Hand-over note: vacuum suction cup for take-out robots

The customer sells wear parts for the robots that lift mouldings out of injection machines. They want a small vacuum suction cup made under contract, 100,000 a year, to sell loose as a spare.

**What it does**
- Lifts 0.13 kg straight up from a smooth, dry, level face at 0.6 bar below atmosphere. It should let go at no less than three times that weight.
- Lands on faces up to 8 degrees out of square.
- The robot overtravels by 1 mm. Some mouldings are still soft, so the push must stay under 3 N.
- Works from -40 to 200 °C, the rating of their whole range.

**Where it fits**
- It goes on their existing hollow stem, which we can't change: M5 thread, hexagon 8 mm across flats, then a shank 5.6 mm in diameter and 3.5 mm long, then a head 6.8 mm in diameter and 2 mm long. The hole through the stem is 2 mm, and the cup must not throttle it.
- From the hexagon's face to the work there is 14 mm at most.
- The clear spot on the mouldings is 15 mm across. The robot hits its centre to within 0.5 mm.

**What annoys their users now**
- Cups pulled off when a moulding snags. They ask for 15 N of pull on the stem without loss, even if the stem is still wet from fitting.
- Slow changes. An operator should swap a cup by hand, with the stem left in the robot.

**Price**
It sells at about 2 euros and is bought by the dozen. They want to pay no more than 0.30 euros each, tooling spread over the first two years.

# The design

**What the cup has to withstand**

The weight is 0.13 kg × 9.81 = 1.28 N, so the cup must hold at least 3.8 N before it lets go. A snag pulls with 15 N. That is the larger load, and it decides the socket. The 3 N push limit decides how soft the cup must be.

**1. One piece of silicone**

The temperature range settles the material. Nitrile rubber hardens and cracks well below 200 °C. Fluorocarbon rubber takes the heat, but common grades stiffen long before -40 °C and cost more. A post-cured solid silicone covers both ends. I take 50 Shore A, with a modulus of about 2.4 MPa, coloured red through.

A metal fitting bonded into each cup would hold firmly, but it would be thrown away with every worn lip. At 0.30 euros the cup is rubber only and stretches over the existing stem.

**2. A 12 mm lip, between two limits**

- *Lower limit:* a 12 mm lip with a 0.3 mm flat sealing land leaves 11.4 mm inside, or 102 mm². At 0.06 N/mm² that gives 6.1 N. Rubber deforms and loses some of this; I estimate 4.5 N, still to be tested. At the same ratio, 3.8 N needs a lip of about 11.1 mm.
- *Upper limit:* from the 15 mm spot I take 1.0 mm for the robot's error and 0.9 mm for the sideways swing of the lip at 8 degrees. Another 0.5 mm goes for the spread of the flattened lip and 0.2 mm for moulding tolerance. That leaves about 12.4 mm.

12 mm fits between them.

**3. A single cone, not a bellows**

A bellows would give more stroke and tilt. The robot needs only 1 mm, though, and each fold adds an undercut to strip from the mould. A single skirt with a room 1.5 mm deep gives the 1 mm with 0.5 mm in hand.

The skirt tapers. Measured upright, it is about 1.6 mm thick just outside the neck and 0.5 mm at the inner edge of the land. A thin skirt of even thickness would seat more softly, but its root would resist the inward pull of the vacuum less. The outer edge is a flat 0.25 mm high, because a feather edge would not fill reliably. I estimate 1.7 N for 1 mm of press, to be tested.

**4. A narrow neck that does the tilting**

The neck is 6.5 mm in diameter and 1.7 mm high. If it took the whole 8 degrees (0.14 rad), the moment would be 2.4 MPa × 85 mm⁴ × 0.14 / 1.7 mm = 17 N·mm. At the lip's edge, 6 mm off centre, the 3 N limit gives 18 N·mm, but the 1.7 N estimated for 1 mm of press gives only 10 N·mm. The skirt and shoulder must therefore give way too and take part of the angle. How much they take has to be worked out before release; if it is too little, the neck must become slimmer or longer. The program tilts the cup 10 degrees each way, 2 more than asked; that range is an aim, still to be tested.

A straight body at the collar's 10.4 mm would be simpler to mould. It would be about 6.7 times as stiff in bending and would not follow the face.

The neck's wall is just under 2 mm, so the vacuum does not close it. The stem ends 2.8 mm above the neck and leaves it free to bend. A 0.5 mm blend joins neck and skirt.

**5. A socket that hooks behind the stem's head**

A plain bore would hold by friction alone, which a wet stem takes away. The socket therefore has two steps:

- The entry is 5.2 mm in diameter and 3.5 mm long. The 5.6 mm shank stretches it by 8% and makes the seal. With the bore at its upper tolerance, 5.4 mm, the stretch is still almost 4%.
- The chamber is 6.5 mm in diameter and 2 mm long, and it closes round the 6.8 mm head. The ledge between the two carries the pull.

At 15 N the head bears on a ring from 5.6 to 6.8 mm in diameter, 11.7 mm², which makes 1.3 MPa. That is high for soft rubber, so this is the place to test. If the head slips through, the entry must become narrower, so that it grips the shank harder and has to stretch further to let the head out. The neck has 28 mm² and carries 0.54 MPa, against a strength of about 10 MPa.

The collar is 10.4 mm in diameter. This leaves 1.95 mm of wall round the chamber, and the top face covers the hexagon, whose corners lie on 9.2 mm. The conical shoulder below keeps about 2 mm of rubber round the chamber's lower corner. A ring groove 1.1 mm wide and 0.7 mm deep runs under a 0.9 mm rim.

**6. An air way wider than the stem's**

The passage is 2.5 mm in diameter at its mouth in the cone and widens at 1 degree a side to about 2.7 mm at the socket. The stem's 2 mm hole stays the narrowest point. The taper lets the core draw out upward. The cup needs no hose of its own, since the vacuum comes through the stem.

**7. Compression moulding**

Liquid silicone injection has a faster cycle, but its metering unit and cold-runner mould cost more to set up. At 100,000 a year, a compression mould with 25 cavities, for example, needs 4,000 pressings. At six minutes each that is 400 hours. The simpler tool helps the price, but doesn't yet prove it.

The process asks this of the shape:

- The groove and neck are undercut, so the plate that forms the outside is split into halves.
- The core's 6.5 mm head strips out through the 5.2 mm entry, a stretch of 25%. Radii of 0.3 mm at the ledge and 0.5 mm at the floor ease it.
- The lower parting line lies at the upper corner of the lip's edge, so no flash forms on the sealing land.
- The passage's mouth in the cone stays sharp, so its flash tears off there.

**Making**

1. Cut and weigh the silicone slugs. The finished cup has 0.63 cm³, about 0.7 g.
2. Lay them in the three-plate mould. The top plate carries one core for socket and passage, the middle halves form the outside, and the bottom plate forms the lip and suction room. The core's tip runs through into the bottom plate, so no skin can close the passage.
3. Cure at about 175 °C. Cut the cavities for 2.5% shrinkage.
4. Drop the bottom plate, open the halves and blow the cup off the core.
5. Tear off the flash and post-cure for 4 hours at 200 °C.
6. Look through every passage against a light. Measure lip and entry bore on samples, both to ±0.2 mm, and test samples for leaks and pull-off.

**Fitting and changing**

1. Leave the stem in the robot and pull the old cup off.
2. Check that the new lip is whole.
3. Wet the stem's head with water or alcohol, not oil.
4. Push the cup on with a slight twist until the head snaps in and the top face meets the hexagon. The entry stretches by 31% over the head.
5. Set the approach to 1 mm of press and try the grip on a real moulding.

**Check against the brief**

| Target | Verdict |
|---|---|
| 0.13 kg at 0.6 bar, factor 3 | To be tested; estimate 4.5 N, factor 3.5 |
| Faces 8 degrees out of square | To be tested; the neck alone does not give the whole angle at the estimated push |
| Under 3 N at 1 mm | To be tested; estimate 1.7 N |
| -40 to 200 °C | Met by the compound; grip and retention at both ends to be tested |
| Existing stem | Met; the socket is 5.5 mm deep, as are shank and head together |
| 2 mm air way | Met; 2.5 mm at the narrowest |
| 14 mm to the work | Met; 12.5 mm upright, 13.3 mm to the lip's low side at 8 degrees |
| 15 mm clear spot | To be tested; about 14.6 mm with tolerance, robot error and the estimated spread and tilt added |
| 15 N on a wet stem | To be tested at the ledge |
| Change by hand | To be tested; no tool is needed by design |
| 100,000 a year | Met with a mould of about 25 cavities |
| 0.30 euros | Not costed; the all-rubber cup and the compression mould serve it, but the mould's price over 200,000 cups, plus rubber and labour, must still be added up |

Weak spots that remain:

- Pressed the full 1.5 mm, the cone lies on the work and the vacuum starts on a small area. The approach must be set with care.
- The plain cone has no ribs to hold thin film off the passage.
- The rating is for a straight lift, not for carrying on an upright face.
- Silicone can leave traces that spoil later painting. Post-curing reduces them but does not rule them out. This stays open until the customer says whether the mouldings are painted; if they are, the compound must be reconsidered.

design.py (build123d, millimetres) builds the pieces and their assembly, and ends with product, the parts list, where each made piece names the folder of its shop programs. Its other words: bodies: what moves as one, the first standing still; order: each copy with the way it comes from, and how far; show: about six seconds of the product at work; part_of: the larger machine; limbs: a latch, tab or flap that bends as part of its piece; yearly: how many are made in a year; spec: the ratings, loads, sizes and flows of such a product; tools: tool points with their payload; tolerances: datums, sizes and fits that matter, by piece.

FILE: design.py
"""Silicone vacuum suction cup, 12 mm: one moulding, round about Z, with its lip on z = 0."""
from build123d import *

# Collar
HEIGHT = 12.5
COLLAR_D = 10.4
COLLAR_LENGTH = 6.3
RIM_THICKNESS = 0.9
GROOVE_WIDTH = 1.1
GROOVE_D = 9.0
GROOVE_R = 0.3

# Neck
NECK_D = 6.5
NECK_TOP = 4.2
NECK_TILT = 10  # degrees each way

# Skirt
LIP_D = 12.0
LIP_EDGE = 0.25  # a flat that the mould can fill, in place of a feather edge
SKIRT_HEIGHT = 2.5
SKIRT_BLEND_R = 0.5

# Socket for a hollow M5 stem, sold apart, taken to have a 5.6 x 3.5 shank and a 6.8 x 2 head
ENTRY_D = 5.2
ENTRY_LENGTH = 3.5
CHAMBER_D = 6.5
CHAMBER_LENGTH = 2.0
FLOOR_R = 0.5
LEDGE_R = 0.3

# Air side
PASSAGE_D = 2.5  # at its mouth in the cone
PASSAGE_DRAFT = 1.0  # degrees, widening toward the socket
OUTLET_R = 0.5  # where the passage opens into the chamber
SEAL_LAND = 0.3  # flat under the lip
CUP_DEPTH = 1.5  # also the skirt's whole stroke

VACUUM_BAR = 0.6  # the lip holds about 4.5 N on a smooth, dry plate at this vacuum
PAYLOAD_KG = 0.13  # straight lift, safety factor 3.5
RETENTION_N = 15  # the pull that the socket bears without leaving its stem
TOLERANCE = 0.2  # either way, on the lip and the entry bore

COLLAR_BOTTOM = HEIGHT - COLLAR_LENGTH
GROOVE_TOP = HEIGHT - RIM_THICKNESS
GROOVE_BOTTOM = GROOVE_TOP - GROOVE_WIDTH
LEDGE = HEIGHT - ENTRY_LENGTH
SOCKET_FLOOR = LEDGE - CHAMBER_LENGTH
NECK_FOOT = SKIRT_HEIGHT + SKIRT_BLEND_R / 2


def rings(builder, z):
    """The circular edges at this height, from the smallest to the largest."""
    circles = builder.edges().filter_by(GeomType.CIRCLE)
    return circles.filter_by(lambda edge: abs(edge.arc_center.Z - z) < 1e-4).sort_by(SortBy.RADIUS)


def make_suction_cup():
    with BuildPart() as cup:
        # Skirt, neck, shoulder and collar
        with BuildSketch(Plane.XZ):
            Polygon(
                (0, 0),
                (LIP_D / 2, 0),
                (LIP_D / 2, LIP_EDGE),
                (NECK_D / 2, SKIRT_HEIGHT),
                (NECK_D / 2, NECK_TOP),
                (COLLAR_D / 2, COLLAR_BOTTOM),
                (COLLAR_D / 2, HEIGHT),
                (0, HEIGHT),
                align=None,
            )
        revolve(axis=Axis.Z)
        fillet(rings(cup, SKIRT_HEIGHT), SKIRT_BLEND_R)

        # Ring groove under the rim
        with BuildSketch(Plane.XY.offset(GROOVE_BOTTOM)):
            Circle(COLLAR_D / 2)
            Circle(GROOVE_D / 2, mode=Mode.SUBTRACT)
        extrude(amount=GROOVE_WIDTH, mode=Mode.SUBTRACT)
        fillet([rings(cup, z)[0] for z in (GROOVE_BOTTOM, GROOVE_TOP)], GROOVE_R)

        # Suction room: a shallow cone, so that the skirt is stiff at its root and thin at the lip
        with BuildSketch(Plane.XZ):
            Polygon((0, 0), (LIP_D / 2 - SEAL_LAND, 0), (PASSAGE_D / 2, CUP_DEPTH), (0, CUP_DEPTH), align=None)
        revolve(axis=Axis.Z, mode=Mode.SUBTRACT)

        # Entry bore, which grips and seals the stem's shank
        with Locations((0, 0, HEIGHT)):
            Hole(ENTRY_D / 2, ENTRY_LENGTH)

        # Retaining chamber, whose ledge hangs on the stem's head
        with BuildSketch(Plane.XY.offset(SOCKET_FLOOR)):
            Circle(CHAMBER_D / 2)
        extrude(amount=CHAMBER_LENGTH, mode=Mode.SUBTRACT)
        fillet(rings(cup, SOCKET_FLOOR), FLOOR_R)
        fillet(rings(cup, LEDGE)[-1], LEDGE_R)

        # Air passage through the neck: seamless up to the socket, with a sharp mouth in the cone where its flash tears off
        with BuildSketch(Plane.XY.offset(CUP_DEPTH)):
            Circle(PASSAGE_D / 2)
        extrude(amount=SOCKET_FLOOR - CUP_DEPTH, taper=-PASSAGE_DRAFT, mode=Mode.SUBTRACT)
        fillet(rings(cup, SOCKET_FLOOR)[0], OUTLET_R)
    return cup.part


if __name__ == "__main__":
    suction_cup = make_suction_cup()
    assembly = Compound(children=[
        Location((0, 0, 0)) * suction_cup,  # Suction cup-1
    ])

product = {
    "name": "Silicone vacuum suction cup, 12 mm",
    "yearly": 100000,
    "part_of": "robot vacuum gripper",
    # The grade is a post-cured solid silicone of 50 Shore A, coloured through
    "pieces": {"Suction cup": {"folder": "suction_cup", "material": "silicone", "finish": "#cf3208 rubber"}},
    "bodies": {"cup": ["Suction cup-1"]},
    "limbs": [{"name": "neck tilt", "of": "Suction cup-1",
               "box": [[-LIP_D, -LIP_D, NECK_FOOT], [LIP_D, LIP_D, 2 * HEIGHT]],
               "at": [0, 0, NECK_FOOT], "axis": [0, 1, 0], "range": [-NECK_TILT, NECK_TILT]}],
    "tools": [{"on": "Suction cup-1", "at": [0, 0, 0], "payload_kg": PAYLOAD_KG}],
    "order": [{"put": ["Suction cup-1"]}],
    "show": [{"move": {"neck tilt": NECK_TILT}, "seconds": 1.5},
             {"move": {"neck tilt": -NECK_TILT}, "seconds": 3},
             {"move": {"neck tilt": 0}, "seconds": 1.5}],
    "tolerances": {"Suction cup": {
        "datums": [[GROOVE_D / 2, 0, HEIGHT], [ENTRY_D / 2, 0, GROOVE_BOTTOM]],
        "features": [{"at": [ENTRY_D / 2, 0, GROOVE_BOTTOM], "size": [-TOLERANCE, TOLERANCE]},
                     {"at": [LIP_D / 2, 0, LIP_EDGE / 2], "size": [-TOLERANCE, TOLERANCE]}],
    }},
    "spec": {
        "size": [LIP_D, LIP_D, HEIGHT],
        "grams": 0.7,
        "celsius": [-40, 200],
        "loads": [{"on": "Suction cup-1", "newtons": RETENTION_N, "way": [0, 0, 1], "at": [CHAMBER_D / 2, 0, LEDGE]}],
        "flows": [{"of": "air", "bar": -VACUUM_BAR, "in": [0, 0, CUP_DEPTH / 2], "out": [0, 0, GROOVE_TOP], "bore": 2}],
    },
}
